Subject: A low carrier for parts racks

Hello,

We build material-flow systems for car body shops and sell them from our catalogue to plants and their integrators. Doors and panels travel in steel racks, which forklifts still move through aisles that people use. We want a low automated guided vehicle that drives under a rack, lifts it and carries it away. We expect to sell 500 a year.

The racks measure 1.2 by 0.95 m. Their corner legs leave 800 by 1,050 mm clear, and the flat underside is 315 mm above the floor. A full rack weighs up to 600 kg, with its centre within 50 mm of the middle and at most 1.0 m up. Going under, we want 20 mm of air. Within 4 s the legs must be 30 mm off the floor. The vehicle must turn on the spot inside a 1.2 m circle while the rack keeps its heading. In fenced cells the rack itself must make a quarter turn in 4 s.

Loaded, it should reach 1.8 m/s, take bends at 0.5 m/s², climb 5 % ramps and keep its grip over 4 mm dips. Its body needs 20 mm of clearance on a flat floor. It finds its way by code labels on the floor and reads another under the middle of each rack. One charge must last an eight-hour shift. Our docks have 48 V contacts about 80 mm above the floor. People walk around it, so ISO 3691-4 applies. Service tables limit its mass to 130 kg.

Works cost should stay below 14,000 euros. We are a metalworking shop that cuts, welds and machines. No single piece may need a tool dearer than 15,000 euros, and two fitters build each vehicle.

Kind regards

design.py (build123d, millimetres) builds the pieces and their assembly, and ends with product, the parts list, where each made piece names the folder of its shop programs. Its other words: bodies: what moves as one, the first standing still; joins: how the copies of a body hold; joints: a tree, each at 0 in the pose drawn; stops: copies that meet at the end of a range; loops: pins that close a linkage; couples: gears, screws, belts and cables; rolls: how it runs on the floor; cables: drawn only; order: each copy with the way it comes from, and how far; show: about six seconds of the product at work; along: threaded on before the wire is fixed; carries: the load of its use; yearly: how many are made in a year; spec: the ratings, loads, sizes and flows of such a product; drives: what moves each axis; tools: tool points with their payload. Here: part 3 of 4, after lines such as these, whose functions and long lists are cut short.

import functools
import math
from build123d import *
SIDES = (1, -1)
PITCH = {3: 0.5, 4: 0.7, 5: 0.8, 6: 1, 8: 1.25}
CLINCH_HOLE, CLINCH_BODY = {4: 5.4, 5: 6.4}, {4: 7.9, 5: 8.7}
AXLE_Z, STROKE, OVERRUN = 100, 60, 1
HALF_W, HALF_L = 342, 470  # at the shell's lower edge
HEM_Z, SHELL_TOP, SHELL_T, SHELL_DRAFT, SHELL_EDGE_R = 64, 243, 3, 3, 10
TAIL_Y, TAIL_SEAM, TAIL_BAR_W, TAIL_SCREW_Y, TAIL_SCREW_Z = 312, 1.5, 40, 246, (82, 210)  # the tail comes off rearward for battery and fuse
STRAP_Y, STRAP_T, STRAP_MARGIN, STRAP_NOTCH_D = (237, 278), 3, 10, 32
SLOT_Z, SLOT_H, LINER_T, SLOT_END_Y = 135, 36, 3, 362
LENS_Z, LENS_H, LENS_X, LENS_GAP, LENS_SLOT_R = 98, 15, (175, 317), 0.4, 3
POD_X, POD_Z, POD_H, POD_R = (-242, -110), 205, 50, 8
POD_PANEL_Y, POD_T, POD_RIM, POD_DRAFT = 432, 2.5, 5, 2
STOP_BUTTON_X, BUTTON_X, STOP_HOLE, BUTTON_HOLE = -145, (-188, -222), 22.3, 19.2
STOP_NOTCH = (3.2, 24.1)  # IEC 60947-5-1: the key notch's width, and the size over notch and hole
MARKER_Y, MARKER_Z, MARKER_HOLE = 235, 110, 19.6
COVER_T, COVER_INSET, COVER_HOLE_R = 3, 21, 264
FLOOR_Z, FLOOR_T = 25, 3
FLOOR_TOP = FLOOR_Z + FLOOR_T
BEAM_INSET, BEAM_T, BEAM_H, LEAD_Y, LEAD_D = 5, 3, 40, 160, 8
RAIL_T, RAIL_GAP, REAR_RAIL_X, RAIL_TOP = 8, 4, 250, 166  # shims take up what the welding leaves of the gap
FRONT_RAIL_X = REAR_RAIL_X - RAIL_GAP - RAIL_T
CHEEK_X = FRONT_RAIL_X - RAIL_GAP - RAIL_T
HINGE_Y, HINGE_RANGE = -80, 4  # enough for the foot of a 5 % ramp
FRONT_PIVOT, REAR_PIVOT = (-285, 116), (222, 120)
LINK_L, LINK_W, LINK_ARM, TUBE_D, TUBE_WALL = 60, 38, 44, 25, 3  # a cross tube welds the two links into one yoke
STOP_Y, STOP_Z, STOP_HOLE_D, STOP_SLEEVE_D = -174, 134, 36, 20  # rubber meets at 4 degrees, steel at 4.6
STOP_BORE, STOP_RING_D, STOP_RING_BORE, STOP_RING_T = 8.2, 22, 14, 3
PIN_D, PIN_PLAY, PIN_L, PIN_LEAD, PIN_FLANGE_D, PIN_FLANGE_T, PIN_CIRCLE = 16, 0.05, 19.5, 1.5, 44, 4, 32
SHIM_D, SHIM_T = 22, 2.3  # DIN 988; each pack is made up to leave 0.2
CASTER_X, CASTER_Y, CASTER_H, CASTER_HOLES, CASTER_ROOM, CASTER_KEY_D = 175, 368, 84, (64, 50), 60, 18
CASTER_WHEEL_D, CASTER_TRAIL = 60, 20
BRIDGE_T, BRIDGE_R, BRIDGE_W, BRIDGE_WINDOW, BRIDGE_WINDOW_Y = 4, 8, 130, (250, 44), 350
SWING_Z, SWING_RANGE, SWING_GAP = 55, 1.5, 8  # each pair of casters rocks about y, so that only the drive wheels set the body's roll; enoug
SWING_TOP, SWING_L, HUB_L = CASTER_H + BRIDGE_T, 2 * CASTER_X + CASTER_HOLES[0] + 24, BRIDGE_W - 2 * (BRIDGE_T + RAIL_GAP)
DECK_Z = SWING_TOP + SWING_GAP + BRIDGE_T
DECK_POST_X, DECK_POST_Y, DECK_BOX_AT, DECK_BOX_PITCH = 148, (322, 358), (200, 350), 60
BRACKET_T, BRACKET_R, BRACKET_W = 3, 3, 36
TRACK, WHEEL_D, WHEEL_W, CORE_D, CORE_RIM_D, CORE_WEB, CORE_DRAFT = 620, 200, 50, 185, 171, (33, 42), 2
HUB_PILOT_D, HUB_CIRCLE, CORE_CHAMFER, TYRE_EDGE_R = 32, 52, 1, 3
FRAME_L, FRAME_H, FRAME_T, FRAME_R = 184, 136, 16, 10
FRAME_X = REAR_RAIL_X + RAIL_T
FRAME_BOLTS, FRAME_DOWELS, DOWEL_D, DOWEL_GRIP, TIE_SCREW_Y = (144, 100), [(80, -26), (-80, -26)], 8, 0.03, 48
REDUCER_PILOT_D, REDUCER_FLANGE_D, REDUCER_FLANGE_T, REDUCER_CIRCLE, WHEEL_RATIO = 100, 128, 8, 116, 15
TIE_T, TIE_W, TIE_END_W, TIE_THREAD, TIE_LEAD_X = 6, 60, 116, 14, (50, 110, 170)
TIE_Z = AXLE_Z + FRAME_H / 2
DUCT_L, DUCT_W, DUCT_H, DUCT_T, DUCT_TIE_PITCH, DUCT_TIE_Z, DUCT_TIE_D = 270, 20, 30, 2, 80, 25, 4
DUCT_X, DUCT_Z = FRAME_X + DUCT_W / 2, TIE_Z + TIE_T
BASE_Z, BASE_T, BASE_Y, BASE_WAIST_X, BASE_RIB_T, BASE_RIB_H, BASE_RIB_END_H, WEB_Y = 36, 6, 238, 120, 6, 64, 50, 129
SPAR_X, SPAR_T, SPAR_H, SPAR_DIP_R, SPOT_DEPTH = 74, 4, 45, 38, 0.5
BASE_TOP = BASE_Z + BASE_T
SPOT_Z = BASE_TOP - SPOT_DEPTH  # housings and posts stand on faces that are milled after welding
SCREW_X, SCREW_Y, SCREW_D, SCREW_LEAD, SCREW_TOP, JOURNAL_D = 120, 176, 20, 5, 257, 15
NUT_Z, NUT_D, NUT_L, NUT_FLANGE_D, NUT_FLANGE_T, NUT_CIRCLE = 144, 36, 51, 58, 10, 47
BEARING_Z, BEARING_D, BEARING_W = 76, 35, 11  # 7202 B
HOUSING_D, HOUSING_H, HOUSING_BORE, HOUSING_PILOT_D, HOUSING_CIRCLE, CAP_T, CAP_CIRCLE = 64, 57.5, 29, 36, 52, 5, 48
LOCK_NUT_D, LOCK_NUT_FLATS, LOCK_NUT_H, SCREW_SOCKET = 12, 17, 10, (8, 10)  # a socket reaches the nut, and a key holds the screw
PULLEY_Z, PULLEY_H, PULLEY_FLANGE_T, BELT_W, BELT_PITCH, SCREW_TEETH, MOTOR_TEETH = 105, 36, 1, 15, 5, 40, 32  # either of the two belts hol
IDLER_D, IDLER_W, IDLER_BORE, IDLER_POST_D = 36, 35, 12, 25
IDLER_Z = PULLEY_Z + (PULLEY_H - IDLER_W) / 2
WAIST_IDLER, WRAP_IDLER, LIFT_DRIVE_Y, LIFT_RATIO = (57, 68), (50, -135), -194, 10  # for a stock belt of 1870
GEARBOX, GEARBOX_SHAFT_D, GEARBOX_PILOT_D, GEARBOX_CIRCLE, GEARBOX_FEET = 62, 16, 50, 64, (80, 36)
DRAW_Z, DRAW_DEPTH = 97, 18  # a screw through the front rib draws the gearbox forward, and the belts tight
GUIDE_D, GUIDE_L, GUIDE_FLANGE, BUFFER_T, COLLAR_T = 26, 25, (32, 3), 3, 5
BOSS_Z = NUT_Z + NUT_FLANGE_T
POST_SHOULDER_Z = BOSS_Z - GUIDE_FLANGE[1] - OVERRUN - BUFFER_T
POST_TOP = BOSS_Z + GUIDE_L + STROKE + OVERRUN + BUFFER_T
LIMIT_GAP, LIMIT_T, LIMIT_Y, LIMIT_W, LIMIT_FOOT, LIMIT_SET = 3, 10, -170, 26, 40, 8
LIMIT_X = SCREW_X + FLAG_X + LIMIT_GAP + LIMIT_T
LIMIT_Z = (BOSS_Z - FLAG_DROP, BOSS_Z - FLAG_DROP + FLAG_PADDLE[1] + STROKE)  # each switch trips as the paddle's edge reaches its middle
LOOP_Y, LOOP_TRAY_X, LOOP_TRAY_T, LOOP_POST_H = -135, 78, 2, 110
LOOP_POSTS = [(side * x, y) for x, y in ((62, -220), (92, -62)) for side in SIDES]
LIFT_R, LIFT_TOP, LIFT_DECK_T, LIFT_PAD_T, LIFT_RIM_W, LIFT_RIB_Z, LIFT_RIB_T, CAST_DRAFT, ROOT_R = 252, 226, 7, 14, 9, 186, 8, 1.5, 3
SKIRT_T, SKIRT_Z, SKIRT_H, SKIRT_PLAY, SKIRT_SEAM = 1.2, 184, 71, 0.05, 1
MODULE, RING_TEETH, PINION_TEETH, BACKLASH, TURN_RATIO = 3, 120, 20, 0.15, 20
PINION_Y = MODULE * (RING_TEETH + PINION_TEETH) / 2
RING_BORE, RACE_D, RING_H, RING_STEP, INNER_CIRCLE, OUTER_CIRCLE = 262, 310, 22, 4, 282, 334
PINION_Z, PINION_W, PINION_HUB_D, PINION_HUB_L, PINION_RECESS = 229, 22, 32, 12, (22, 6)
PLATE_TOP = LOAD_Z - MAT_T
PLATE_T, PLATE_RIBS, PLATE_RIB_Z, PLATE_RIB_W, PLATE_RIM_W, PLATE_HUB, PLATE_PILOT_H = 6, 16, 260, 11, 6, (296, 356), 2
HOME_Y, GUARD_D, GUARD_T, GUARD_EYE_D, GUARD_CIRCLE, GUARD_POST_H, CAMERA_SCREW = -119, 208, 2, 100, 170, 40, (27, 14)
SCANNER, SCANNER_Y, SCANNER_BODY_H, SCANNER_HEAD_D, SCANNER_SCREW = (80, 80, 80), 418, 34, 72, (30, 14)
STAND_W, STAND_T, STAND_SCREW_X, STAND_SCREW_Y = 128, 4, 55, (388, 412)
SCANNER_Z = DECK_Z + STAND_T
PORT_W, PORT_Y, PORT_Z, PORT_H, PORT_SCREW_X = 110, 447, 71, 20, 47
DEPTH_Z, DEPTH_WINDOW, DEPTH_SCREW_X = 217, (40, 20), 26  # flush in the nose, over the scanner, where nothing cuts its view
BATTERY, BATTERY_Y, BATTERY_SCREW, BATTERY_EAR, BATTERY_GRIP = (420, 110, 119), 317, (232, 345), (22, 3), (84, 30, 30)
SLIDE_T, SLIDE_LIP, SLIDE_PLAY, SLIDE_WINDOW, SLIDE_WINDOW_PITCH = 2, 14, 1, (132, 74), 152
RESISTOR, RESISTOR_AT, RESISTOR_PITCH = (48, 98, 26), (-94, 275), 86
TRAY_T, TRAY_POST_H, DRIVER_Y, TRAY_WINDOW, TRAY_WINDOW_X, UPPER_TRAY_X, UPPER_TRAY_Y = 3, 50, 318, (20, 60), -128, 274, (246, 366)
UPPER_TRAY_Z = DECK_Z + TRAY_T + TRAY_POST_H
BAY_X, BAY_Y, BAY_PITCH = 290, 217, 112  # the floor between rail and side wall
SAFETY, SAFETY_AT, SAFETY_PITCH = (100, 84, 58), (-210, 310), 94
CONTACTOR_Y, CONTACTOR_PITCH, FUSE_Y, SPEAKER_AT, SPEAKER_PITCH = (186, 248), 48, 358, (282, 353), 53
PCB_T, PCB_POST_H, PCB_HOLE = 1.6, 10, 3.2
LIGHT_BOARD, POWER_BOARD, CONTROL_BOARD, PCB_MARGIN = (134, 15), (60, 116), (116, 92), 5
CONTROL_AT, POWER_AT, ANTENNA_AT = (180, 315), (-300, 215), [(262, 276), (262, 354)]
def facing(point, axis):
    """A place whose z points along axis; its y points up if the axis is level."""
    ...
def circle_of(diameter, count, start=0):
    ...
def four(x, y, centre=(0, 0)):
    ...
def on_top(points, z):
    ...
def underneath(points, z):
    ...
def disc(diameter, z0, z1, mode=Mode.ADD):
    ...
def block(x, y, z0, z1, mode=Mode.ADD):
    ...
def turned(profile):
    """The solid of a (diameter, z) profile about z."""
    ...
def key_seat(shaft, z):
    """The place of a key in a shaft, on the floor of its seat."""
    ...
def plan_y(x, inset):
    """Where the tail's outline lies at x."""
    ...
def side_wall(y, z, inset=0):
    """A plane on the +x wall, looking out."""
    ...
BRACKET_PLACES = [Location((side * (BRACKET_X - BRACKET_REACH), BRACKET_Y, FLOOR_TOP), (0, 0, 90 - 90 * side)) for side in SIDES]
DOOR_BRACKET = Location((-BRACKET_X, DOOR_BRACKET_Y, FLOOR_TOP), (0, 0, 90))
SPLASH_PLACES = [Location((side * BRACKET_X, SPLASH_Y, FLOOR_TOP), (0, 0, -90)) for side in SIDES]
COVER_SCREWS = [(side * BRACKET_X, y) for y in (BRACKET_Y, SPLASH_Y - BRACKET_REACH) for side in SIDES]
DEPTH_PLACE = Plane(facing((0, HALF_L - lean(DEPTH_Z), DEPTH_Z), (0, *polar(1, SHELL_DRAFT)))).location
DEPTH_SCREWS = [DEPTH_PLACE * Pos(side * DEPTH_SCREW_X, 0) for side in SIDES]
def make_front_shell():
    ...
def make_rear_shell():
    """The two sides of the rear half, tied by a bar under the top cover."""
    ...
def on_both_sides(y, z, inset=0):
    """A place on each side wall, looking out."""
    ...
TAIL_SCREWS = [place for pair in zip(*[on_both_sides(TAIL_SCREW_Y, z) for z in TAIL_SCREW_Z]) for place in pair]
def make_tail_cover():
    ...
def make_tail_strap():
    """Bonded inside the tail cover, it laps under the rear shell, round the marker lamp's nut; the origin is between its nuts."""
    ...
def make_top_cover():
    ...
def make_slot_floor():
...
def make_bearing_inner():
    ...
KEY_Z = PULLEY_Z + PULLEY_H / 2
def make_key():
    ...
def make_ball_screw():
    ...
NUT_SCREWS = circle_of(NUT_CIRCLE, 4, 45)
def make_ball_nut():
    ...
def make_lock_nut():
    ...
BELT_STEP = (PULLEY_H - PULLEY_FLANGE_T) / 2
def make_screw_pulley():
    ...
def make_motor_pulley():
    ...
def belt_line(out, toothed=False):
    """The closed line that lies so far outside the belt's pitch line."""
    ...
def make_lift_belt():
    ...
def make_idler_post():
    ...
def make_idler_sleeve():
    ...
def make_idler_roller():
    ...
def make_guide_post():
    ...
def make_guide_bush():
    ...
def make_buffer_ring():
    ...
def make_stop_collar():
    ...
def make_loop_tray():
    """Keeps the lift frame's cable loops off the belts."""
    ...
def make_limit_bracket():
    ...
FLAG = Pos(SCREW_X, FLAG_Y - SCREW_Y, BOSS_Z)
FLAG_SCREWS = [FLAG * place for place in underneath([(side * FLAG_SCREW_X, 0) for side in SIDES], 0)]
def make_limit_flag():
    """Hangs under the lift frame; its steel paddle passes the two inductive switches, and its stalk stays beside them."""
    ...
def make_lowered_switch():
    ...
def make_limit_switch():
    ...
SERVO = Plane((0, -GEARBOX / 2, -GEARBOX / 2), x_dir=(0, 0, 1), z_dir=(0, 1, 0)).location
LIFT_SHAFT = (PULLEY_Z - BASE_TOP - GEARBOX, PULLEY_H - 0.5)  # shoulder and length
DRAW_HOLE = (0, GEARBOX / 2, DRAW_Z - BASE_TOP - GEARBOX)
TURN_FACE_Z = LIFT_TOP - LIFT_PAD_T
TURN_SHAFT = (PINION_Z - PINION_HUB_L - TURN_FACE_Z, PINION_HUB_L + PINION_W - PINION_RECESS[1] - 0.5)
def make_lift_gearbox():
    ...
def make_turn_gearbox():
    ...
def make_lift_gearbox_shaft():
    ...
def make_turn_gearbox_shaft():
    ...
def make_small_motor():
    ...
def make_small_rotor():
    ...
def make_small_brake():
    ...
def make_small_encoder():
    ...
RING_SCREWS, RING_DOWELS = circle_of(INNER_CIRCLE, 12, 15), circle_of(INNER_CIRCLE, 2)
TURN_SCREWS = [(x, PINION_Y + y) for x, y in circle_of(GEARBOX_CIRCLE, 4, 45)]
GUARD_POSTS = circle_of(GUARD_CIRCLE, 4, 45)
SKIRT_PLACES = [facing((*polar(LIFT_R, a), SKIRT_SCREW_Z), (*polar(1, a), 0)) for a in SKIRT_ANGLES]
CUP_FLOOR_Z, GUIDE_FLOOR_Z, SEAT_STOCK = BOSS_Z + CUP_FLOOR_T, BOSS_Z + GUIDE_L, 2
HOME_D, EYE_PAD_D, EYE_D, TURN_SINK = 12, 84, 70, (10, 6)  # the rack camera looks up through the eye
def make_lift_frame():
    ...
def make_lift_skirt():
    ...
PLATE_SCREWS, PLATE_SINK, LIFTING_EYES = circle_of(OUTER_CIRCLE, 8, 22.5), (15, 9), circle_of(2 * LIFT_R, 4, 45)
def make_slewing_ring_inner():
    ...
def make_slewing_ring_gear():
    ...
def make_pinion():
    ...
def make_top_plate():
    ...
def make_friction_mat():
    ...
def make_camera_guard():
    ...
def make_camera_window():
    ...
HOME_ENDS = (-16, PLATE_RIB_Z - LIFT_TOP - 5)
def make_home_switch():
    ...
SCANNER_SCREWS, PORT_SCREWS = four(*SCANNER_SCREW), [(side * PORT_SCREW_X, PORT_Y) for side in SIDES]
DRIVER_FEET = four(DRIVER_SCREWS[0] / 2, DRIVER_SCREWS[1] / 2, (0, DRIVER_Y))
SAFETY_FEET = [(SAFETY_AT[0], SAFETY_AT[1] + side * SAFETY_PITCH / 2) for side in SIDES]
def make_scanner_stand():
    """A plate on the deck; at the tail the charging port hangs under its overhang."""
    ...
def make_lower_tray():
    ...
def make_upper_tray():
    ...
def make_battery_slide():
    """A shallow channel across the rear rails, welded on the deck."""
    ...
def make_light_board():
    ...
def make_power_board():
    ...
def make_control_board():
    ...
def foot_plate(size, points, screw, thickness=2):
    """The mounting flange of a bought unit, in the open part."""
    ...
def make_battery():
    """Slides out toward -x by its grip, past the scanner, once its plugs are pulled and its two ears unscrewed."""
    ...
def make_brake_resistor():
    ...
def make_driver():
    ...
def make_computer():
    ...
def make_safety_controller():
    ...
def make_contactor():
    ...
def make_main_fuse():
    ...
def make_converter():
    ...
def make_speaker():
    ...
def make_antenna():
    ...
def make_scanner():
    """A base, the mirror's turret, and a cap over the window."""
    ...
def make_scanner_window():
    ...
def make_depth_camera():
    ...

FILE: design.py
def make_code_camera():
    with BuildPart() as part:
        block(44, 44, 0, 22)
        fillet(part.edges().filter_by(Axis.Z), 4)
        foot_plate((2 * CAMERA_SCREW[0] + 10, 40), CAMERA_SCREWS[::2], 4, 3)
        disc(42, 22, 32)  # ring light
        disc(24, 26, 32, Mode.SUBTRACT)
        disc(16, 26, 31)
    return part.part


PORT_FACE_Y, PORT_TOP = HALF_L - 1, DECK_Z
PORT_PADS = [facing((side * 34, PORT_FACE_Y - 2, PORT_Z + PORT_H / 2), (0, 1, 0)) for side in SIDES]


def make_charging_port():
    with BuildPart() as part:
        with BuildSketch(Plane(facing((0, PORT_Y - 12, PORT_Z + PORT_H / 2), (0, 1, 0)))):
            RectangleRounded(PORT_W, PORT_H, LENS_SLOT_R)
        extrude(amount=PORT_FACE_Y - PORT_Y + 12)
        with Locations((0, PORT_Y)):
            block(PORT_W - 2, 24, PORT_Z + LENS_SLOT_R, PORT_TOP)
        with Locations(*on_top(PORT_SCREWS, PORT_TOP)):
            Hole(2, 11)
        with Locations(*[facing((x, PORT_FACE_Y, PORT_Z + PORT_H / 2), (0, 1, 0)) for x in (-10, 0, 10)]):  # CAN pins and docking sensor
            Hole(3, 2)
        with Locations(*PORT_PADS):
            add(make_charging_pad(), mode=Mode.SUBTRACT)
    return part.part


def make_charging_pad():
    with BuildPart() as part:
        with BuildSketch():
            RectangleRounded(30, 12, 2)
        extrude(amount=3.5)
    return part.part


def make_stop_button():
    with BuildPart() as part:
        add(turned([(0, -13), (22, -13), (22, 0), (29.5, 0), (29.5, 10), (27.5, 11), (0, 11)]))
        with Locations((0, 11)):  # keeps it from turning with the head
            block(STOP_NOTCH[0] - 0.2, 3.4, 0.3 - POD_T, 0)
    return part.part


def make_stop_button_head():
    with BuildPart() as part:
        disc(30, 20, 39)
        fillet(part.edges().sort_by(Axis.Z)[-1], 9)
        disc(18, 11, 20)
    return part.part


def make_stop_button_contacts():
    with BuildPart() as part:
        block(29.5, 29.5, -19, -13)
        with GridLocations(10, 0, 2, 1):
            block(9.7, 38, -47, -19)
        with GridLocations(10, 28, 2, 2):  # terminals
            disc(6.5, -47, -44, Mode.SUBTRACT)
    return part.part


def make_panel_button():
    return turned([(0, -30), (16, -30), (16, -16), (19, -16), (19, 0), (22, 0), (22, 1), (20, 2), (15, 2), (15, 1.5), (14, 1.5), (14, 2.3), (0, 2.3)])


def make_marker_lamp():
    return turned([(0, -26), (19, -26), (19, 0), (22, 0), (22, 1.5), (20, 2.2), (13, 2.2), (8, 3.6), (0, 4.2)])


# ---------------------------------------------------------------- standard parts
CAP_HEAD = {3: 5.5, 4: 7, 5: 8.5, 6: 10, 8: 13}
BUTTON_HEAD = {3: 5.7, 4: 7.6, 5: 9.5, 6: 10.5, 8: 14}


def screw(size, length, head, socket_z):
    with BuildPart() as part:
        add(turned([(0, -length), (size - PITCH[size], -length), (size, PITCH[size] / 2 - length), *head]))
        with BuildSketch(Plane.XY.offset(socket_z)):
            RegularPolygon(0.31 * size, 6, major_radius=False)
        extrude(amount=-0.4 * size, mode=Mode.SUBTRACT)
    return part.part


@functools.cache
def cap_screw(size, length):
    d = CAP_HEAD[size]
    return screw(size, length, [(size, 0), (d, 0), (d, 0.9 * size), (0.9 * d, size), (0, size)], size)


@functools.cache
def button_screw(size, length):
    d, h = BUTTON_HEAD[size], 0.55 * size
    return screw(size, length, [(size, 0), (d, 0), (d, 0.15 * h), (0.9 * d, 0.4 * h), (0.76 * size, h), (0, h)], h)


@functools.cache
def sunk_screw(size, length):
    return screw(size, length, [(size, -0.62 * size), (2.24 * size, 0), (0, 0)], 0)


def nut(size, flats, height):
    with BuildPart() as part:
        with BuildSketch():
            RegularPolygon(flats / 2, 6, major_radius=False)
            Circle(size / 2, mode=Mode.SUBTRACT)
        extrude(amount=height)
    return part.part


def standoff(size, flats, height, stud):
    with BuildPart() as part:
        with BuildSketch():
            RegularPolygon(flats / 2, 6, major_radius=False)
        extrude(amount=height)
        disc(size, -stud, 0)
        disc(size, height - 2 * size - 1, height, Mode.SUBTRACT)
    return part.part


def dowel(diameter, length):
    return turned([(0, 0), (diameter - 1.2, 0), (diameter, 0.6), (diameter, length - 0.6), (diameter - 1.2, length), (0, length)])


def clinch_nut(size):
    return turned([(size, -0.9), (CLINCH_HOLE[size], -0.9), (CLINCH_HOLE[size], 0), (CLINCH_BODY[size], 0), (CLINCH_BODY[size], 2), (size, 2)])


# ---------------------------------------------------------------- where the copies go
NOSE, TAIL, RAISED, OVER = Rot(0, 0, 180), Location(), Pos(0, 0, STROKE), Rot(180, 0, 0)
ENDS = (NOSE, TAIL)


def within(outer, inner):
    return [a * b for a in outer for b in inner]


def shifted(places, z):
    return [place * Pos(0, 0, z) for place in places]


def outward(x, y, z, way=1):
    """The same place on the left and on the right, facing out, or in if way is -1."""
    return [facing((side * x, y, z), (way * side, 0, 0)) for side in SIDES]


def upright(x, thickness, y=0, z=0):
    """A plate that stands along the body, on each side, with its inner face at x."""
    return [Plane.YZ.offset(inner).location * Pos(y, z) for inner in (x, -x - thickness)]


PINS = [*outward(FRONT_RAIL_X, HINGE_Y, AXLE_Z, -1), *outward(FRONT_RAIL_X + RAIL_T, *FRONT_PIVOT), *outward(FRAME_X, *LINK_FOOT), *outward(CHEEK_X, *REAR_PIVOT, -1)]
BUSHES = [*outward(REAR_RAIL_X, HINGE_Y, AXLE_Z, -1), *outward(CHEEK_X + RAIL_T, *FRONT_PIVOT), *outward(FRONT_RAIL_X + RAIL_T, *LINK_FOOT), *outward(FRONT_RAIL_X, *REAR_PIVOT, -1)]
HUB_ENDS = within(ENDS, [facing((0, CASTER_Y + way * HUB_L / 2, SWING_Z), (0, way, 0)) for way in (-1, 1)])
SWING_AXLES = within(ENDS, [Pos(0, CASTER_Y)])
STOPS = outward(FRONT_RAIL_X + RAIL_T, STOP_Y, STOP_Z)
GROMMETS = [facing((BEAM_INSET + BEAM_T - HALF_W, end * LEAD_Y, FLOOR_TOP + BEAM_H / 2), (1, 0, 0)) for end in (-1, 1)]
CASTERS = [Pos(side * CASTER_X, end * CASTER_Y, CASTER_H) for end in (-1, 1) for side in SIDES]
CASTER_AXLE = facing((0, CASTER_TRAIL, CASTER_WHEEL_D / 2 - CASTER_H), (1, 0, 0))
BRACKETS, SPLASH_WALLS = within(ENDS, BRACKET_PLACES)[:3], within(ENDS, SPLASH_PLACES)
BRACKET_NUTS = [place for pair in (COVER_SCREWS[:2], COVER_SCREWS[2:]) for place in within(ENDS, underneath(pair, FLOOR_TOP + BRACKET_H - BRACKET_T))]
BRACKET_SCREWS = within([NOSE], on_top(FRONT_BRACKET_FEET, FLOOR_TOP + BRACKET_T)) + on_top(REAR_BRACKET_FEET, FLOOR_TOP + BRACKET_T)
FRAMES = outward(FRAME_X, 0, AXLE_Z)
GEARMOTORS = shifted(FRAMES, FRAME_T)
WHEELS = outward((TRACK - WHEEL_W) / 2, 0, AXLE_Z)
DUCTS = [Location((-side * DUCT_X, 0, DUCT_Z), (0, 0, -90 * side)) for side in SIDES]
WHEEL_SCREWS = within(WHEELS, on_top(circle_of(HUB_CIRCLE, 6), CORE_WEB[1] - CORE_SEAT))
WEB = Plane.XZ.offset(-WEB_Y - SPAR_T).location * Pos(0, BASE_TOP)
WEBS = [*within(ENDS, [WEB * Pos(side * (CHEEK_X + SPAR_X + SPAR_T) / 2, 0) for side in SIDES]), WEB]
SCREWS, POSTS, IDLERS = on_top(SCREW_POINTS, 0), on_top(POST_POINTS, 0), on_top(IDLER_POINTS, 0)
LIFT_DRIVE = Location((0, LIFT_DRIVE_Y, BASE_TOP + GEARBOX), (0, 0, 180))
TURN_DRIVE = RAISED * Pos(0, PINION_Y, TURN_FACE_Z)
PINION_TURN = Rot(0, 0, 180 / PINION_TEETH)
SERVOS = [LIFT_DRIVE * SERVO, TURN_DRIVE * SERVO]
SHAFT_ENDS = [LIFT_DRIVE * Pos(0, 0, sum(LIFT_SHAFT) + 0.5), TURN_DRIVE * Pos(0, 0, sum(TURN_SHAFT) + 0.5)]
KEYS = [*within(SCREWS, [key_seat(JOURNAL_D, KEY_Z)]), LIFT_DRIVE * key_seat(GEARBOX_SHAFT_D, LIFT_SHAFT[0] + LIFT_SHAFT[1] / 2),
        TURN_DRIVE * PINION_TURN * key_seat(GEARBOX_SHAFT_D, TURN_SHAFT[0] + TURN_SHAFT[1] / 2)]
BEARINGS = within(SCREWS, [Pos(0, 0, BEARING_Z + k * BEARING_W) for k in range(2)])

LIMITS = [facing((LIMIT_X, LIMIT_Y, z), (-1, 0, 0)) for z in LIMIT_Z]
CAMERAS = [Pos(0, 0, TIE_Z) * OVER, Pos(0, 0, TIE_Z + TIE_T)]
GUARD = RAISED * Pos(0, 0, LIFT_TOP + GUARD_POST_H)
LENSES = within(ENDS, [Location((0, 0, LENS_Z + LENS_H / 2), (0, turn, 0)) for turn in (0, 180)])
LIGHT_BOARDS = [lens * LENS_PLANE.location * Pos(0, 0, -PCB_T) for lens in LENSES]
STOP_BUTTONS = within(ENDS, [facing((STOP_BUTTON_X, POD_PANEL_Y, POD_Z), (0, 1, 0))])
BUTTONS = within(ENDS, [facing((x, POD_PANEL_Y, POD_Z), (0, 1, 0)) for x in BUTTON_X])
MARKERS = [place for end in (-1, 1) for place in on_both_sides(end * MARKER_Y, MARKER_Z)]
STRAPS = [Rot(0, 0, 90 - 90 * side) * side_wall(side * TAIL_SCREW_Y, sum(TAIL_SCREW_Z) / 2, SHELL_T + STRAP_T / 2).location * Rot(0, 90 - 90 * side, 0) * Pos(0, 0, -STRAP_T / 2)
          for side in SIDES]
SLOT_WALLS = within(ENDS, [Location((0, 0, SLOT_Z + SLOT_H / 2), (0, turn, 0)) for turn in (0, 180)])
STANDS = within(ENDS, [Pos(0, SCANNER_Y, DECK_Z)])
DEPTH_BOW = HALF_L - plan_y(DEPTH_SCREW_X + 5, 0)  # the camera's ends bear on the bowed wall
DEPTH_CAMERA = NOSE * DEPTH_PLACE * Pos(0, 0, -SHELL_T - DEPTH_BOW)
POWER_POSTS = within([NOSE], on_top(board_holes(POWER_BOARD, POWER_AT), FLOOR_TOP))
CONTROL_POSTS = within([NOSE], on_top(board_holes(CONTROL_BOARD, CONTROL_AT), UPPER_TRAY_Z + TRAY_T))
ANTENNAS = within([NOSE], on_top(ANTENNA_AT, UPPER_TRAY_Z + TRAY_T))
UNIT_SCREWS = [*within([NOSE], on_top(COMPUTER_FEET + RESISTOR_FEET, FLOOR_TOP + 2) + on_top(DECK_BOX_SCREWS, DECK_Z + 2)),
               *on_top(CONTACTOR_FEET + FUSE_FEET, FLOOR_TOP + 2)]
DRIVER_NUTS = within([NOSE], underneath(DRIVER_FEET, DECK_Z) + underneath(DRIVER_FEET, UPPER_TRAY_Z))
SAFETY_NUTS = within([NOSE], underneath(SAFETY_FEET, UPPER_TRAY_Z))


def placed(places, piece):
    return [place * piece for place in places]


if __name__ == "__main__":
    assembly = Compound(children=[
        Pos(0, 0, FLOOR_Z) * make_rear_floor(),  # Rear floor-1
        NOSE * Pos(0, 0, FLOOR_Z) * make_front_floor(),  # Front floor-1
        *placed(within([NOSE], upright(FRONT_RAIL_X, RAIL_T)[::-1]), make_front_rail()),  # Front rail
        *placed(upright(REAR_RAIL_X, RAIL_T), make_rear_rail()),  # Rear rail
        NOSE * make_front_caster_bridge(),  # Front caster bridge-1
        TAIL * make_rear_caster_bridge(),  # Rear caster bridge-1
        Pos(0, BATTERY_Y, DECK_Z) * make_battery_slide(),  # Battery slide-1
        *placed(shifted(ENDS, FLOOR_TOP), make_bumper_beam()),  # Bumper beam
        *placed(ENDS, make_contact_edge()),  # Contact edge
        *placed(GROMMETS, make_lead_grommet()),  # Lead grommet
        *placed(PINS, make_pivot_pin()),  # Pivot pin
        *placed(within(PINS, on_top(pin_screws(0, 0), PIN_FLANGE_T)), cap_screw(5, 12)),  # Pivot screw, thread lock
        *placed(BUSHES + HUB_ENDS, make_pivot_bush()),  # Pivot bush
        *placed(shifted(PINS, -RAIL_T - SHIM_T) + shifted(HUB_ENDS, RAIL_GAP - SHIM_T), ring(SHIM_D, PIN_D + 0.1, SHIM_T)),  # Pivot shim
        *placed(upright(FRONT_RAIL_X, RAIL_T, *LINK_FOOT), make_link()),  # Link
        facing((-CROSS_TUBE_L / 2, LINK_FOOT[0] + LINK_ARM, LINK_FOOT[1]), (1, 0, 0)) * make_cross_tube(),  # Cross tube-1
        *placed(STOPS, make_stop_sleeve()),  # Stop sleeve
        *placed(shifted(STOPS, STOP_L - STOP_RING_T), make_stop_ring()),  # Rubber stop ring
        *placed(shifted(STOPS, STOP_L), cap_screw(8, 20)),  # Stop screw, thread lock
        *placed(SWING_AXLES, make_swing_axle()),  # Swing axle
        *placed(shifted(HUB_ENDS[::2], -HUB_L), make_axle_hub()),  # Axle hub
        *placed(within(ENDS, [SWING_PIN]), make_swing_pin()),  # Swing pin
        *placed(within(ENDS, shifted(SWING_SCREWS, PIN_FLANGE_T)), cap_screw(5, 8)),  # Swing screw, thread lock
        *placed(CASTERS, make_caster_plate()),  # Caster plate
        *placed(CASTERS, make_caster_fork()),  # Caster fork
        *placed(within(CASTERS, [CASTER_AXLE]), make_caster_wheels()),  # Caster wheels
        *placed(within(SWING_AXLES, on_top(CASTER_SCREWS, SWING_TOP)), button_screw(8, 12)),  # Caster screw, thread lock
        *placed(BRACKETS, make_shell_bracket()),  # Shell bracket
        DOOR_BRACKET * make_door_bracket(),  # Door bracket-1
        *placed(SPLASH_WALLS, make_splash_wall()),  # Splash wall
        *placed(BRACKET_NUTS, clinch_nut(5)),  # Clinch nut
        *placed(BRACKET_SCREWS, cap_screw(4, 8)),  # Bracket screw, thread lock
        *placed(FRAMES, make_wheel_frame()),  # Wheel frame
        *placed(within(FRAMES, on_top(FRAME_DOWELS, -RAIL_T)), dowel(DOWEL_D, 20)),  # Frame dowel
        *placed(within(FRAMES, on_top(four(FRAME_BOLTS[0] / 2, FRAME_BOLTS[1] / 2), FRAME_T - FRAME_SINK[1])), cap_screw(8, 16)),  # Frame screw, thread lock
        *placed(GEARMOTORS, make_wheel_reducer()),  # Wheel reducer
        *placed(GEARMOTORS, make_wheel_reducer_output()),  # Wheel reducer output
        *placed(GEARMOTORS, make_wheel_motor()),  # Wheel motor
        *placed(GEARMOTORS, make_wheel_rotor()),  # Wheel motor rotor
        *placed(GEARMOTORS, make_wheel_brake()),  # Wheel brake
        *placed(GEARMOTORS, make_wheel_encoder()),  # Wheel encoder
        *placed(within(GEARMOTORS, on_top(circle_of(REDUCER_CIRCLE, 6), REDUCER_FLANGE_T)), cap_screw(6, 20)),  # Reducer screw, thread lock
        *placed(WHEELS, make_wheel_core()),  # Wheel core
        *placed(WHEELS, make_tyre()),  # Tyre
        *placed(WHEEL_SCREWS, ring(16, 8.4, 1.6)),  # Wheel washer
        *placed(shifted(WHEEL_SCREWS, 1.6), cap_screw(8, 20)),  # Wheel screw, thread lock
        Pos(0, 0, TIE_Z) * make_axle_bridge(),  # Axle bridge-1
        *placed(DUCTS, make_cable_duct()),  # Cable duct
        *placed(on_top(TIE_SCREWS, DUCT_Z + DUCT_T), button_screw(6, 20)),  # Bridge screw, thread lock
        Pos(0, 0, BASE_Z) * make_lift_base(),  # Lift base-1
        *placed(within(ENDS, [Plane.XZ.offset(-BASE_Y).location * Pos(0, BASE_TOP)]), make_base_rib()),  # Base rib
        *placed(upright(SPAR_X, SPAR_T, 0, BASE_TOP), make_base_spar()),  # Base spar
        *placed(WEBS, make_base_web()),  # Base web
        *placed(upright(CHEEK_X, RAIL_T), make_base_cheek()),  # Base cheek
        *placed(shifted(SCREWS, SPOT_Z), make_bearing_housing()),  # Bearing housing
        *placed(underneath(HOUSING_SCREWS, BASE_Z), cap_screw(6, 16)),  # Housing screw, thread lock
        *placed(BEARINGS, make_bearing_outer()),  # Screw bearing outer ring
        *placed(BEARINGS, make_bearing_inner()),  # Screw bearing inner ring
        *placed(shifted(SCREWS, SPOT_Z + HOUSING_H), make_bearing_cap()),  # Bearing cap
        *placed(within(SCREWS, on_top(circle_of(CAP_CIRCLE, 4, 45), SPOT_Z + HOUSING_H + CAP_T)), sunk_screw(5, 16)),  # Cap screw, thread lock
        *placed(SCREWS, make_ball_screw()),  # Ball screw
        *placed(shifted(SCREWS, NUT_Z + STROKE), make_ball_nut()),  # Ball nut
        *placed(shifted(SCREWS, BEARING_Z - LOCK_NUT_H), make_lock_nut()),  # Lock nut
        *placed(KEYS, make_key()),  # Key
        *placed(shifted(SCREWS, PULLEY_Z), make_screw_pulley()),  # Screw pulley
        LIFT_DRIVE * Pos(0, 0, LIFT_SHAFT[0]) * make_motor_pulley(),  # Motor pulley-1
        *placed([Pos(0, 0, KEY_Z + (way * BELT_STEP - BELT_W) / 2) for way in (-1, 1)], make_lift_belt()),  # Lift belt
        *placed(shifted(IDLERS, BASE_TOP), make_idler_post()),  # Idler post
        *placed(underneath(IDLER_POINTS, BASE_Z), cap_screw(8, 20)),  # Idler post screw, thread lock
        *placed(shifted(IDLERS, IDLER_Z), make_idler_sleeve()),  # Idler sleeve
        *placed(shifted(IDLERS, IDLER_Z), make_idler_roller()),  # Idler roller
        *placed(shifted(IDLERS, IDLER_Z + IDLER_W) + SHAFT_ENDS, ring(18, 6.4, 1.6)),  # End washer
        *placed(shifted(shifted(IDLERS, IDLER_Z + IDLER_W) + SHAFT_ENDS, 1.6), button_screw(6, 12)),  # End screw, thread lock
        LIFT_DRIVE * make_lift_gearbox(),  # Lift gearbox-1
        LIFT_DRIVE * make_lift_gearbox_shaft(),  # Lift gearbox shaft-1
        SERVOS[0] * make_small_motor(),  # Lift motor-1
        SERVOS[0] * make_small_rotor(),  # Lift motor rotor-1
        SERVOS[0] * make_small_brake(),  # Lift brake-1
        SERVOS[0] * make_small_encoder(),  # Lift encoder-1
        facing((0, -BASE_Y, DRAW_Z), (0, -1, 0)) * cap_screw(6, 25),  # Draw screw, thread lock-1
        *placed(on_top(GEARBOX_SCREWS, BASE_TOP + 6), ring(12, 6.4, 1.6)),  # Gearbox washer
        *placed(on_top(GEARBOX_SCREWS, BASE_TOP + 6 + 1.6), cap_screw(6, 14)),  # Gearbox screw, thread lock
        *placed(on_top(LOOP_POSTS, BASE_TOP), standoff(6, 10, LOOP_POST_H, BASE_T)),  # Loop tray post
        Pos(0, 0, BASE_TOP + LOOP_POST_H) * make_loop_tray(),  # Loop tray-1
        *placed(on_top(LOOP_POSTS, BASE_TOP + LOOP_POST_H + LOOP_TRAY_T), button_screw(6, 12)),  # Loop tray screw, thread lock
        *placed(shifted(POSTS, SPOT_Z), make_guide_post()),  # Guide post
        *placed(shifted(POSTS, BASE_Z - 2), ring(24, 8.4, 2)),  # Post washer
        *placed(underneath(POST_POINTS, BASE_Z - 2), cap_screw(8, 16)),  # Post screw, thread lock
        *placed(shifted(POSTS, POST_SHOULDER_Z) + shifted(POSTS, POST_TOP - BUFFER_T) + shifted(CASTERS, BRIDGE_T), make_buffer_ring()),  # Rubber buffer ring
        *placed(shifted(POSTS, POST_TOP), make_stop_collar()),  # Stop collar
        *placed(shifted(POSTS, POST_TOP + COLLAR_T), button_screw(6, 16)),  # Collar screw, thread lock
        Pos(LIMIT_X, LIMIT_Y, BASE_TOP) * make_limit_bracket(),  # Limit bracket-1
        *placed(on_top(LIMIT_FEET, BASE_TOP + BRACKET_T), cap_screw(5, 8)),  # Limit bracket screw, thread lock
        LIMITS[0] * make_lowered_switch(),  # Lowered switch-1
        LIMITS[1] * make_limit_switch(),  # Limit switch-1
        *placed(within(LIMITS, underneath([(side * 6, 0) for side in SIDES], -BRACKET_T)), button_screw(3, 8)),  # Limit switch screw, nylon patch
        RAISED * make_lift_frame(),  # Lift frame-1
        *placed(shifted(POSTS, BOSS_Z + STROKE), make_guide_bush()),  # Guide bush
        *placed(within(SCREWS, on_top(NUT_SCREWS, CUP_FLOOR_Z + STROKE)), cap_screw(6, 22)),  # Nut screw, thread lock
        RAISED * FLAG * make_limit_flag(),  # Limit flag-1
        *placed(within([RAISED], shifted(FLAG_SCREWS, BRACKET_T)), button_screw(4, 10)),  # Flag screw, thread lock
        RAISED * make_lift_skirt(),  # Lift skirt-1
        *placed(within([RAISED], shifted(SKIRT_PLACES, SKIRT_PLAY + SKIRT_T)), button_screw(4, 8)),  # Skirt screw, thread lock
        TURN_DRIVE * make_turn_gearbox(),  # Turntable gearbox-1
        TURN_DRIVE * PINION_TURN * make_turn_gearbox_shaft(),  # Turntable gearbox shaft-1
        SERVOS[1] * make_small_motor(),  # Turntable motor-1
        SERVOS[1] * make_small_rotor(),  # Turntable motor rotor-1
        SERVOS[1] * make_small_brake(),  # Turntable brake-1
        SERVOS[1] * make_small_encoder(),  # Turntable encoder-1
        *placed(on_top(TURN_SCREWS, LIFT_TOP + STROKE - TURN_SINK[1]), cap_screw(5, 16)),  # Turntable gearbox screw, thread lock
        RAISED * Pos(0, PINION_Y, PINION_Z) * PINION_TURN * make_pinion(),  # Pinion-1
        RAISED * Pos(0, 0, LIFT_TOP) * make_slewing_ring_inner(),  # Slewing ring inner-1
        RAISED * Pos(0, 0, LIFT_TOP + RING_STEP) * make_slewing_ring_gear(),  # Slewing ring gear-1
        *placed(on_top(RING_DOWELS, LIFT_TOP + STROKE - 12), dowel(6, 20)),  # Ring dowel
        *placed(on_top(RING_SCREWS, LIFT_TOP + STROKE + RING_H - 7), cap_screw(6, 30)),  # Ring screw, thread lock
        RAISED * make_top_plate(),  # Top plate-1
        *placed(on_top(PLATE_SCREWS, PLATE_TOP + STROKE - PLATE_SINK[1]), cap_screw(8, 45)),  # Plate screw, thread lock
        RAISED * Pos(0, 0, PLATE_TOP) * make_friction_mat(),  # Friction mat-1
        RAISED * Pos(0, HOME_Y, PLATE_RIB_Z) * OVER * button_screw(6, 8),  # Home target screw, thread lock-1
        RAISED * Pos(0, HOME_Y, LIFT_TOP) * make_home_switch(),  # Home switch-1
        *placed([RAISED * Pos(0, HOME_Y, z) for z in (LIFT_TOP, LIFT_TOP - LIFT_DECK_T - 4)], nut(HOME_D, 17, 4)),  # Home switch nut
        *placed(CAMERAS, make_code_camera()),  # Code camera
        *placed(within(CAMERAS, on_top(CAMERA_SCREWS[::2], 3)), cap_screw(4, 8)),  # Camera screw, nylon patch
        *placed(on_top(GUARD_POSTS, LIFT_TOP + STROKE), standoff(4, 7, GUARD_POST_H, 8)),  # Guard post
        GUARD * make_camera_guard(),  # Camera guard-1
        GUARD * make_camera_window(),  # Camera window-1
        *placed(within([GUARD], on_top(GUARD_POSTS, GUARD_T)), button_screw(4, 8)),  # Guard screw, thread lock
        *placed(STANDS, make_scanner_stand()),  # Scanner stand
        *placed(within(ENDS, on_top(STAND_FEET, SCANNER_Z)), cap_screw(4, 8)),  # Stand screw, thread lock
        *placed(shifted(STANDS, STAND_T), make_scanner()),  # Laser scanner
        *placed(shifted(STANDS, STAND_T), make_scanner_window()),  # Scanner window
        *placed(within(STANDS, underneath(SCANNER_SCREWS, 0)), sunk_screw(4, 10)),  # Scanner screw, nylon patch
        TAIL * make_charging_port(),  # Charging port-1
        *placed(PORT_PADS, make_charging_pad()),  # Charging pad
        *placed(on_top(PORT_SCREWS, SCANNER_Z), cap_screw(4, 12)),  # Port screw, nylon patch
        Pos(0, BATTERY_Y, DECK_Z + SLIDE_T) * make_battery(),  # Battery-1
        *placed(on_top(BATTERY_SCREWS, DECK_Z + SLIDE_T + BATTERY_EAR[1]), cap_screw(5, 10)),  # Battery screw, thread lock
        Location((BAY_X, FUSE_Y, FLOOR_TOP), (0, 0, 90)) * make_main_fuse(),  # Main fuse-1
        *placed(on_top([(BAY_X, y) for y in CONTACTOR_Y], FLOOR_TOP), make_contactor()),  # Contactor
        NOSE * Pos(BAY_X, BAY_Y, FLOOR_TOP) * make_computer(),  # Navigation computer-1
        Pos(DECK_BOX_AT[0], -DECK_BOX_AT[1], DECK_Z) * make_converter(),  # Converter 24 V-1
        Pos(-DECK_BOX_AT[0], -DECK_BOX_AT[1], DECK_Z) * make_converter(),  # Converter 12 V-1
        NOSE * Location((*RESISTOR_AT, FLOOR_TOP), (0, 0, 90)) * make_brake_resistor(),  # Brake resistor-1
        *placed(UNIT_SCREWS, cap_screw(4, 6)),  # Unit screw, nylon patch
        NOSE * Pos(*SPEAKER_AT, FLOOR_TOP) * make_speaker(),  # Speaker-1
        *placed(within([NOSE], on_top(SPEAKER_FEET, FLOOR_TOP + 2)), cap_screw(3, 6)),  # Speaker screw, nylon patch
        NOSE * Pos(0, 0, DECK_Z) * make_lower_tray(),  # Lower tray-1
        *placed(within([NOSE], on_top(DECK_POSTS, DECK_Z + TRAY_T)), standoff(5, 8, TRAY_POST_H, 8)),  # Tray post
        NOSE * Pos(0, 0, UPPER_TRAY_Z) * make_upper_tray(),  # Upper tray-1
        *placed(within([NOSE], on_top(DECK_POSTS, UPPER_TRAY_Z + TRAY_T)), button_screw(5, 10)),  # Tray screw, thread lock
        Pos(0, -DRIVER_Y, DECK_Z + TRAY_T) * make_driver(),  # Wheel driver-1
        Pos(0, -DRIVER_Y, UPPER_TRAY_Z + TRAY_T) * make_driver(),  # Lift and turntable driver-1
        *placed(DRIVER_NUTS, clinch_nut(4)),  # Driver nut
        *placed(shifted(within(DRIVER_NUTS, [OVER]), TRAY_T + 4), cap_screw(4, 10)),  # Driver screw, nylon patch
        NOSE * Pos(*SAFETY_AT, UPPER_TRAY_Z + TRAY_T) * make_safety_controller(),  # Safety controller-1
        *placed(SAFETY_NUTS, clinch_nut(4)),  # Controller nut
        *placed(shifted(within(SAFETY_NUTS, [OVER]), TRAY_T + 4), cap_screw(4, 10)),  # Controller screw, nylon patch
        *placed(POWER_POSTS + CONTROL_POSTS, standoff(3, 5.5, PCB_POST_H, 6)),  # Board post
        NOSE * Pos(*POWER_AT, FLOOR_TOP + PCB_POST_H) * make_power_board(),  # Power board-1
        NOSE * Pos(*CONTROL_AT, UPPER_TRAY_Z + TRAY_T + PCB_POST_H) * make_control_board(),  # Control board-1
        *placed(shifted(POWER_POSTS + CONTROL_POSTS, PCB_POST_H + PCB_T), button_screw(3, 6)),  # Board screw, nylon patch
        *placed(ANTENNAS, make_antenna()),  # Antenna
        *placed(shifted(ANTENNAS, -TRAY_T - 4), nut(8, 13, 4)),  # Antenna nut
        NOSE * make_front_shell(),  # Front shell-1
        TAIL * make_rear_shell(),  # Rear shell-1
        TAIL * make_tail_cover(),  # Tail cover-1
        *placed(STRAPS, make_tail_strap()),  # Tail strap
        *placed(within(TAIL_SCREWS, underneath([(0, 0)], -SHELL_T - STRAP_T)), clinch_nut(4)),  # Tail nut
        *placed(TAIL_SCREWS, button_screw(4, 10)),  # Tail screw, nylon patch
        *placed(shifted(ENDS, SLOT_Z - LINER_T), make_slot_floor()),  # Slot floor
        *placed(shifted(ENDS, SLOT_Z + SLOT_H), make_slot_roof()),  # Slot roof
        *placed(SLOT_WALLS, make_slot_wall()),  # Slot wall
        DEPTH_CAMERA * make_depth_camera(),  # Depth camera-1
        *placed(within([NOSE], shifted(DEPTH_SCREWS, plan_y(DEPTH_SCREW_X - 3, 0) - HALF_L)), button_screw(3, 8)),  # Depth camera screw, nylon patch
        *placed(LENSES[:2], make_light_lens()),  # Front light lens
        *placed(LENSES[2:], make_light_lens()),  # Rear light lens
        *placed(LIGHT_BOARDS, make_light_board()),  # Light board
        *placed(within(LIGHT_BOARDS, underneath(LIGHT_BOARD_HOLES, 0)), button_screw(3, 8)),  # Light board screw, nylon patch
        *placed(ENDS, make_button_pod()),  # Button pod
        *placed(STOP_BUTTONS, make_stop_button()),  # Emergency stop button
        *placed(STOP_BUTTONS, make_stop_button_head()),  # Emergency stop button head
        *placed(shifted(STOP_BUTTONS, -POD_T - 6), ring(29, 22, 6)),  # Emergency stop button nut
        *placed(STOP_BUTTONS, make_stop_button_contacts()),  # Emergency stop button contacts
        *placed(BUTTONS[:3], make_panel_button()),  # Lit button
        BUTTONS[3] * make_panel_button(),  # Power switch-1
        *placed(MARKERS[:2], make_marker_lamp()),  # Front marker lamp
        *placed(MARKERS[2:], make_marker_lamp()),  # Rear marker lamp
        *placed(shifted(BUTTONS, -POD_T - 3) + shifted(MARKERS, -SHELL_T - 3), nut(19, 22, 3)),  # Panel nut
        *placed(shifted(ENDS, SHELL_TOP), make_top_cover()),  # Top cover
        *placed(within(ENDS, on_top(COVER_SCREWS, SHELL_TOP + COVER_T)), button_screw(5, 12)),  # Cover screw, nylon patch
    ])


# ---------------------------------------------------------------- the product
def made(folder, material, finish, **more):
    return {"folder": folder, "material": material, "finish": finish, **more}


def bought(name, material, finish, grams, threads=(), **more):
    return {"bought": name, "material": material, "finish": finish, "grams": grams, **({"threads": list(threads)} if threads else {}), **more}

def tapped(points, size, z0, z1, pitch=None, male=False):
    return [{"male": male, "d": size, "pitch": pitch or PITCH[size], "from": [x, y, z0], "to": [x, y, z1]} for x, y in points]


def stud(size, z0, z1, pitch=None):
    return tapped([(0, 0)], size, z0, z1, pitch, True)


def post_threads(size, height, length):
    return stud(size, 0, -length) + tapped([(0, 0)], size, height, height - 2 * size - 1)


def some(name, first, last=None):
    return [f"{name}-{k}" for k in range(first, (last or first) + 1)]


def share(name, count, k):
    """The k-th lot of count copies."""
    return some(name, (k - 1) * count + 1, k * count)


def each(names, k):
    return [f"{name}-{k}" for name in names]


STEEL, SHEET, ALU, ALU_SHEET, CAST_ALU, ABS = "structural steel S355", "mild steel S235", "aluminium 6061-T6", "aluminium 5052-H32", "aluminium A356", "ABS V0"
# The castings come from the foundry aged to T6, and the weldments are stress-relieved before their seats are cut; neither is a step of its own
PAINT, GREY, BLACK = "black paint", "#a9aba8 plastic", "black plastic"
WHEEL_UNIT = "servo gearmotor 48 V 750 W 2.39 N m 3000 rpm, planetary reducer 15:1 with sealed wheel bearings, 24 V brake 4 N m, safety encoder 1000 lines with two outputs"
LIFT_UNIT = "servo gearmotor 48 V 400 W 1.27 N m 3000 rpm, right-angle gearbox 10:1, 24 V brake 1.5 N m, encoder"
TURN_UNIT = "servo gearmotor 48 V 400 W 1.27 N m 3000 rpm, right-angle gearbox 20:1, 24 V brake 1.5 N m, safety encoder 1000 lines with two outputs"
BALL_SCREW = "ball screw and nut 20 x 5, 15.2 kN, with wipers, tapped flange and machined ends"
SLEWING_RING = "sealed four-point slewing bearing 262 x 366 x 26, 120 outer teeth of module 3"
CASTER = "twin-wheel swivel castor 60, conductive polyurethane under 10 kohm, height 84, 250 kg"  # they lead the body's static charge to the floor
BEARING = "angular contact ball bearing 7202 B 2RS, 15 x 35 x 11"
IDLER = "smooth belt idler 36 x 35 with two ball bearings, bore 12"
SCANNER_UNIT = "safety laser scanner, type 3, PL d, 270 degrees, 5 m, 80 x 80 x 80, scan plane 50 over its foot, 24 V 6 W"
PORT = "charging contact block 60 V 40 A with CAN pins and docking sensor"
STOP_BUTTON = "emergency stop mushroom switch, turn to release, two forced NC contacts 3 A, for a keyed 22.3 hole"
MARKER = "panel indicator lamp 19 mm, LED, 24 V DC, white"
DRIVER_UNIT = "two-channel servo driver 48 V, 2 x 30 A, 70 A peak, CAN, two STO inputs, brake outputs with a supply of their own, brake chopper, fused precharge input"
PAIR = [(side, 0) for side in SIDES]


def locked(name):
    return f"{name} screw, thread lock"


def patched(name):
    """Locked dry, where liquid would crack a plastic case."""
    return f"{name} screw, nylon patch"


STANDARD = {
    "ISO4762 M3x6": [patched("Speaker")], "ISO4762 M4x6": [patched("Unit")], "ISO4762 M4x8": [locked("Bracket"), locked("Stand"), patched("Camera")],
    "ISO4762 M4x10": [patched("Driver"), patched("Controller")], "ISO4762 M4x12": [patched("Port")], "ISO4762 M5x8": [locked("Swing"), locked("Limit bracket")], "ISO4762 M5x10": [locked("Battery")],
    "ISO4762 M5x12": [locked("Pivot")], "ISO4762 M5x16": [locked("Turntable gearbox")], "ISO4762 M6x14": [locked("Gearbox")],
    "ISO4762 M6x16": [locked("Housing")], "ISO4762 M6x20": [locked("Reducer")], "ISO4762 M6x22": [locked("Nut")], "ISO4762 M6x25": [locked("Draw")],
    "ISO4762 M6x30": [locked("Ring")], "ISO4762 M8x16": [locked("Frame"), locked("Post")],
    "ISO4762 M8x20": [locked("Stop"), locked("Wheel"), locked("Idler post")], "ISO4762 M8x45": [locked("Plate")],
    "ISO7380 M3x6": [patched("Board")], "ISO7380 M3x8": [patched("Limit switch"), patched("Depth camera"), patched("Light board")],
    "ISO7380 M4x8": [locked("Skirt"), locked("Guard")], "ISO7380 M4x10": [locked("Flag"), patched("Tail")],
    "ISO7380 M5x10": [locked("Tray")], "ISO7380 M5x12": [patched("Cover")],
    "ISO7380 M6x8": [locked("Home target")], "ISO7380 M6x12": [locked("End"), locked("Loop tray")], "ISO7380 M6x16": [locked("Collar")], "ISO7380 M6x20": [locked("Bridge")],
    "ISO7380 M8x12": [locked("Caster")], "ISO10642 M4x10": [patched("Scanner")], "ISO10642 M5x16": [locked("Cap")], "ISO2338 8x20": ["Frame dowel"], "ISO2338 6x20": ["Ring dowel"],
    "ISO7089 M6": ["Gearbox washer"], "ISO7089 M8": ["Wheel washer"], "ISO4035 M8": ["Antenna nut"], "CLINCH M4": ["Driver nut", "Controller nut", "Tail nut"], "CLINCH M5": ["Clinch nut"],
}

PIECES = {
    "Front floor": made("front_floor", STEEL, PAINT),
    "Rear floor": made("rear_floor", STEEL, PAINT),
    "Front rail": made("front_rail", STEEL, PAINT),
    "Rear rail": made("rear_rail", STEEL, PAINT),
    "Front caster bridge": made("front_caster_bridge", STEEL, PAINT),
    "Rear caster bridge": made("rear_caster_bridge", STEEL, PAINT),
    "Battery slide": made("battery_slide", SHEET, PAINT),
    "Swing axle": made("swing_axle", STEEL, PAINT),
    "Axle hub": made("axle_hub", STEEL, PAINT),
    "Swing pin": made("swing_pin", "alloy steel 42CrMo4", "blackened steel"),
    "Bumper beam": made("bumper_beam", SHEET, PAINT),
    "Pivot pin": made("pivot_pin", "alloy steel 42CrMo4", "blackened steel"),
    "Link": made("link", STEEL, PAINT),
    "Cross tube": made("cross_tube", STEEL, PAINT),
    "Stop sleeve": made("stop_sleeve", "steel C45", "zinc steel"),
    "Rubber stop ring": made("stop_ring", "rubber NBR", "black rubber"),
    "Shell bracket": made("shell_bracket", ALU_SHEET, "aluminium"),
    "Door bracket": made("door_bracket", ALU_SHEET, "aluminium"),
    "Splash wall": made("splash_wall", ALU_SHEET, "aluminium"),
    "Wheel frame": made("wheel_frame", ALU, "black anodised aluminium"),
    "Wheel core": made("wheel_core", CAST_ALU, PAINT),
    "Tyre": made("tyre", "TPU", "black rubber"),  # polyurethane of 95 Shore A, injected round the core
    "Axle bridge": made("axle_bridge", ALU_SHEET, "aluminium"),
    "Cable duct": made("cable_duct", "aluminium 6063-T6", "aluminium"),
    "Lift base": made("lift_base", STEEL, "dark grey paint"),
    "Base rib": made("base_rib", STEEL, "dark grey paint"),
    "Base spar": made("base_spar", STEEL, "dark grey paint"),
    "Base web": made("base_web", STEEL, "dark grey paint"),
    "Base cheek": made("base_cheek", STEEL, "dark grey paint"),
    "Bearing housing": made("bearing_housing", ALU, "aluminium"),
    "Bearing cap": made("bearing_cap", ALU, "aluminium"),
    "Idler post": made("idler_post", ALU, "aluminium"),
    "Guide post": made("guide_post", "steel C45", "chrome"),
    "Rubber buffer ring": made("buffer_ring", "rubber NBR", "black rubber"),
    "Stop collar": made("stop_collar", STEEL, "zinc steel"),
    "Limit bracket": made("limit_bracket", ALU_SHEET, "aluminium"),
    "Limit flag": made("limit_flag", SHEET, "zinc steel"),
    "Loop tray": made("loop_tray", ALU_SHEET, "aluminium"),
    "Lift frame": made("lift_frame", CAST_ALU, "aluminium"),
    "Lift skirt": made("lift_skirt", ALU_SHEET, PAINT),
    "Pinion": made("pinion", "alloy steel 42CrMo4", "blackened steel"),
    "Top plate": made("top_plate", CAST_ALU, PAINT),
    "Friction mat": made("friction_mat", "rubber NBR", "black rubber"),
    "Camera guard": made("camera_guard", SHEET, PAINT),
    "Scanner stand": made("scanner_stand", SHEET, "zinc steel"),
    "Lower tray": made("lower_tray", ALU_SHEET, "aluminium"),
    "Upper tray": made("upper_tray", ALU_SHEET, "aluminium"),
    "Power board": made("power_board", "FR4", "green"),
    "Control board": made("control_board", "FR4", "green"),
    "Light board": made("light_board", "FR4", "white"),
    "Front shell": made("front_shell", ABS, GREY),
    "Rear shell": made("rear_shell", ABS, GREY),
    "Tail cover": made("tail_cover", ABS, GREY),
    "Tail strap": made("tail_strap", ALU_SHEET, "aluminium"),
    "Slot floor": made("slot_floor", ABS, GREY),
    "Slot roof": made("slot_roof", ABS, GREY),
    "Slot wall": made("slot_wall", ABS, GREY),
    "Button pod": made("button_pod", ABS, GREY),
    "Front light lens": made("light_lens", "acrylic", "#3cf5c0 plastic"),
    "Rear light lens": made("light_lens", "acrylic", "#6f9488 plastic"),
    "Top cover": made("top_cover", ABS, BLACK),
    "Contact edge": bought("safety contact edge 34 x 15, EPDM, 8k2 end resistor, formed to length", "rubber EPDM", "black rubber", 420),
    "Lead grommet": bought("rubber sleeve grommet for an 8 mm hole, bore 4.5, one flange", "rubber EPDM", "black rubber", 0.4),
    "Pivot bush": bought("flanged bronze bush with graphite plugs, 16 E7 x 20 s6 x 9.5, flange 26 x 1.5", "bronze", "bronze", 12),
    "Pivot shim": bought("pack of shim washers DIN988 16 x 22, 0.3 to 4.3 thick", "steel", "steel", 3.2),
    "Caster plate": bought(CASTER, "steel", "zinc steel", 430, tapped(four(CASTER_HOLES[0] / 2, CASTER_HOLES[1] / 2), 8, 0, -8)),
    "Caster fork": bought(CASTER, "steel", "zinc steel", 380),
    "Caster wheels": bought(CASTER, "polyurethane on steel", "#c9772b plastic", 340),
    "Wheel reducer": bought(WHEEL_UNIT, "steel", PAINT, 2100),
    "Wheel reducer output": bought(WHEEL_UNIT, "steel", "steel", 1300, tapped(circle_of(HUB_CIRCLE, 6), 8, OUTPUT_Z, OUTPUT_Z - 16)),
    "Wheel motor": bought(WHEEL_UNIT, "aluminium", "dark grey paint", 1700),
    "Wheel motor rotor": bought(WHEEL_UNIT, "steel", "steel", 700),
    "Wheel brake": bought(WHEEL_UNIT, "steel", "zinc steel", 650),
    "Wheel encoder": bought(WHEEL_UNIT, "pa6", BLACK, 90),
    "Screw bearing outer ring": bought(BEARING, "bearing steel", "steel", 28),
    "Screw bearing inner ring": bought(BEARING, "bearing steel", "steel", 18),
    "Ball screw": bought(BALL_SCREW, "bearing steel", "bright steel", 375, stud(LOCK_NUT_D, BEARING_Z - LOCK_NUT_H - 2, BEARING_Z + 2, 1)),
    "Ball nut": bought(BALL_SCREW, "bearing steel", "grey steel", 338, tapped(NUT_SCREWS, 6, NUT_FLANGE_T, 0)),
    "Lock nut": bought("self-locking collar nut M12x1, 17 across flats", "steel", "blackened steel", 12, tapped([(0, 0)], LOCK_NUT_D, 0, LOCK_NUT_H, 1)),
    "Key": bought("parallel key DIN6885 A 5 x 5 x 20, steel C45", "steel C45", "steel", 3.7),
    "Screw pulley": bought("double timing pulley HTD 5M, 40 teeth, two 15 mm belts, bore 15, keyway", "aluminium 6061", "aluminium", 275),
    "Motor pulley": bought("double timing pulley HTD 5M, 32 teeth, two 15 mm belts, bore 16, keyway", "aluminium 6061", "aluminium", 162),
    "Lift belt": bought(f"timing belt HTD 5M, 15 wide, glass cords, endless, {5 * round(belt_line(0).length / 5)} long", "rubber", "black rubber", 114, flexible=True),
    "Idler sleeve": bought(IDLER, "bearing steel", "steel", 46),
    "Idler roller": bought(IDLER, "aluminium 6061", "aluminium", 66),
    "End washer": bought("large washer ISO7093 M6, 6.4 x 18 x 1.6", "steel", "zinc steel", 2.8),
    "Post washer": bought("large washer ISO7093 M8, 8.4 x 24 x 2", "steel", "zinc steel", 6.2),
    "Lift gearbox": bought(LIFT_UNIT, "aluminium", "aluminium", 750,
                           [{"male": False, "d": 6, "pitch": 1, "from": list(DRAW_HOLE), "to": list(Vector(DRAW_HOLE) - (0, DRAW_DEPTH, 0))}]),
    "Lift gearbox shaft": bought(LIFT_UNIT, "steel", "steel", 420, tapped([(0, 0)], 6, sum(LIFT_SHAFT), sum(LIFT_SHAFT) - 14)),
    "Lift motor": bought(LIFT_UNIT, "aluminium", "dark grey paint", 850),
    "Lift motor rotor": bought(LIFT_UNIT, "steel", "steel", 320),
    "Lift brake": bought(LIFT_UNIT, "steel", "zinc steel", 380),
    "Lift encoder": bought(LIFT_UNIT, "pa6", BLACK, 60),
    "Turntable gearbox": bought(TURN_UNIT, "aluminium", "aluminium", 780, tapped(circle_of(GEARBOX_CIRCLE, 4, 45), 5, 0, -12)),
    "Turntable gearbox shaft": bought(TURN_UNIT, "steel", "steel", 430, tapped([(0, 0)], 6, sum(TURN_SHAFT), sum(TURN_SHAFT) - 14)),
    "Turntable motor": bought(TURN_UNIT, "aluminium", "dark grey paint", 850),
    "Turntable motor rotor": bought(TURN_UNIT, "steel", "steel", 320),
    "Turntable brake": bought(TURN_UNIT, "steel", "zinc steel", 380),
    "Turntable encoder": bought(TURN_UNIT, "pa6", BLACK, 60),
    "Guide bush": bought("oiled bronze bush 20 E7 x 26 s6 x 28 with a flange 32 x 3", "sintered bronze", "bronze", 47),
    "Lowered switch": bought("inductive safety switch PL d, block 40 x 26 x 10, range 5 mm, 24 V, two OSSD outputs", "pbt", "#e8c410 plastic", 25, tapped([(6 * x, 0) for x, _ in PAIR], 3, 0, 7)),
    "Limit switch": bought("inductive proximity switch, block 22 x 16 x 10, range 8 mm, 24 V PNP", "pbt", "#e0a010 plastic", 12, tapped([(6 * x, 0) for x, _ in PAIR], 3, 0, 7)),
    "Slewing ring inner": bought(SLEWING_RING, "alloy steel", "steel", 3400),
    "Slewing ring gear": bought(SLEWING_RING, "alloy steel", "steel", 4340, tapped(PLATE_SCREWS, 8, RING_H, 0)),
    "Home switch": bought("inductive safety switch PL d, M12x1, range 4 mm, 24 V, two OSSD outputs", "nickel brass", "nickel", 25, stud(HOME_D, *HOME_ENDS, 1)),
    "Home switch nut": bought("lock nut M12x1", "nickel brass", "nickel", 4, tapped([(0, 0)], HOME_D, 0, 4, 1)),
    "Code camera": bought("code reading camera with ring light, 12 V 4 W, powered through its Ethernet lead", "aluminium", "black anodised aluminium", 120),
    "Guard post": bought("hexagon standoff M4 x 40, male-female, stud 8", "brass", "nickel", 14, post_threads(4, GUARD_POST_H, 8)),
    "Camera window": bought("toughened glass disc 114 x 3", "glass", "clear", 77),
    "Laser scanner": bought(SCANNER_UNIT, "aluminium", BLACK, 530, tapped(SCANNER_SCREWS, 4, 0, 8)),  # its slot leaves it about 200 of its 270 degrees
    "Scanner window": bought(SCANNER_UNIT, "pc", BLACK, 20),
    "Depth camera": bought("depth camera for 3D obstacle sensing, USB 5 V 2 W", "aluminium", "grey paint", 60, tapped([(DEPTH_SCREW_X * x, 0) for x, _ in PAIR], 3, 0, -7)),
    "Charging port": bought(PORT, "pa6", BLACK, 150, tapped(PORT_SCREWS, 4, PORT_TOP, PORT_TOP - 11)),
    "Charging pad": bought(PORT, "copper", "copper", 5),
    "Battery": bought("lithium battery pack 48 V 30 Ah in a steel case, with protection board, thermistors, switch input, fused charging inlet and CAN", "steel", "#2d4f86 paint", 12500),
    "Main fuse": bought("main fuse 70 A 58 V, slow-blow, in its covered holder", "pa6", BLACK, 70),
    "Contactor": bought("DC contactor 100 A 48 V, coil 24 V 3 W, with mirror contact", "pbt", BLACK, 190),
    "Safety controller": bought("modular safety controller PL e, 24 V 12 W, 32 inputs, 16 safe outputs of 2 A, two relay contacts 60 V 2 A, three encoder inputs for safe speed, CAN and Ethernet",
                                "pc", "#e8c410 plastic", 680),
    "Navigation computer": bought("fanless navigation computer 12 V 25 W with Wi-Fi, gyro and Ethernet switch", "aluminium", "dark grey paint", 650),
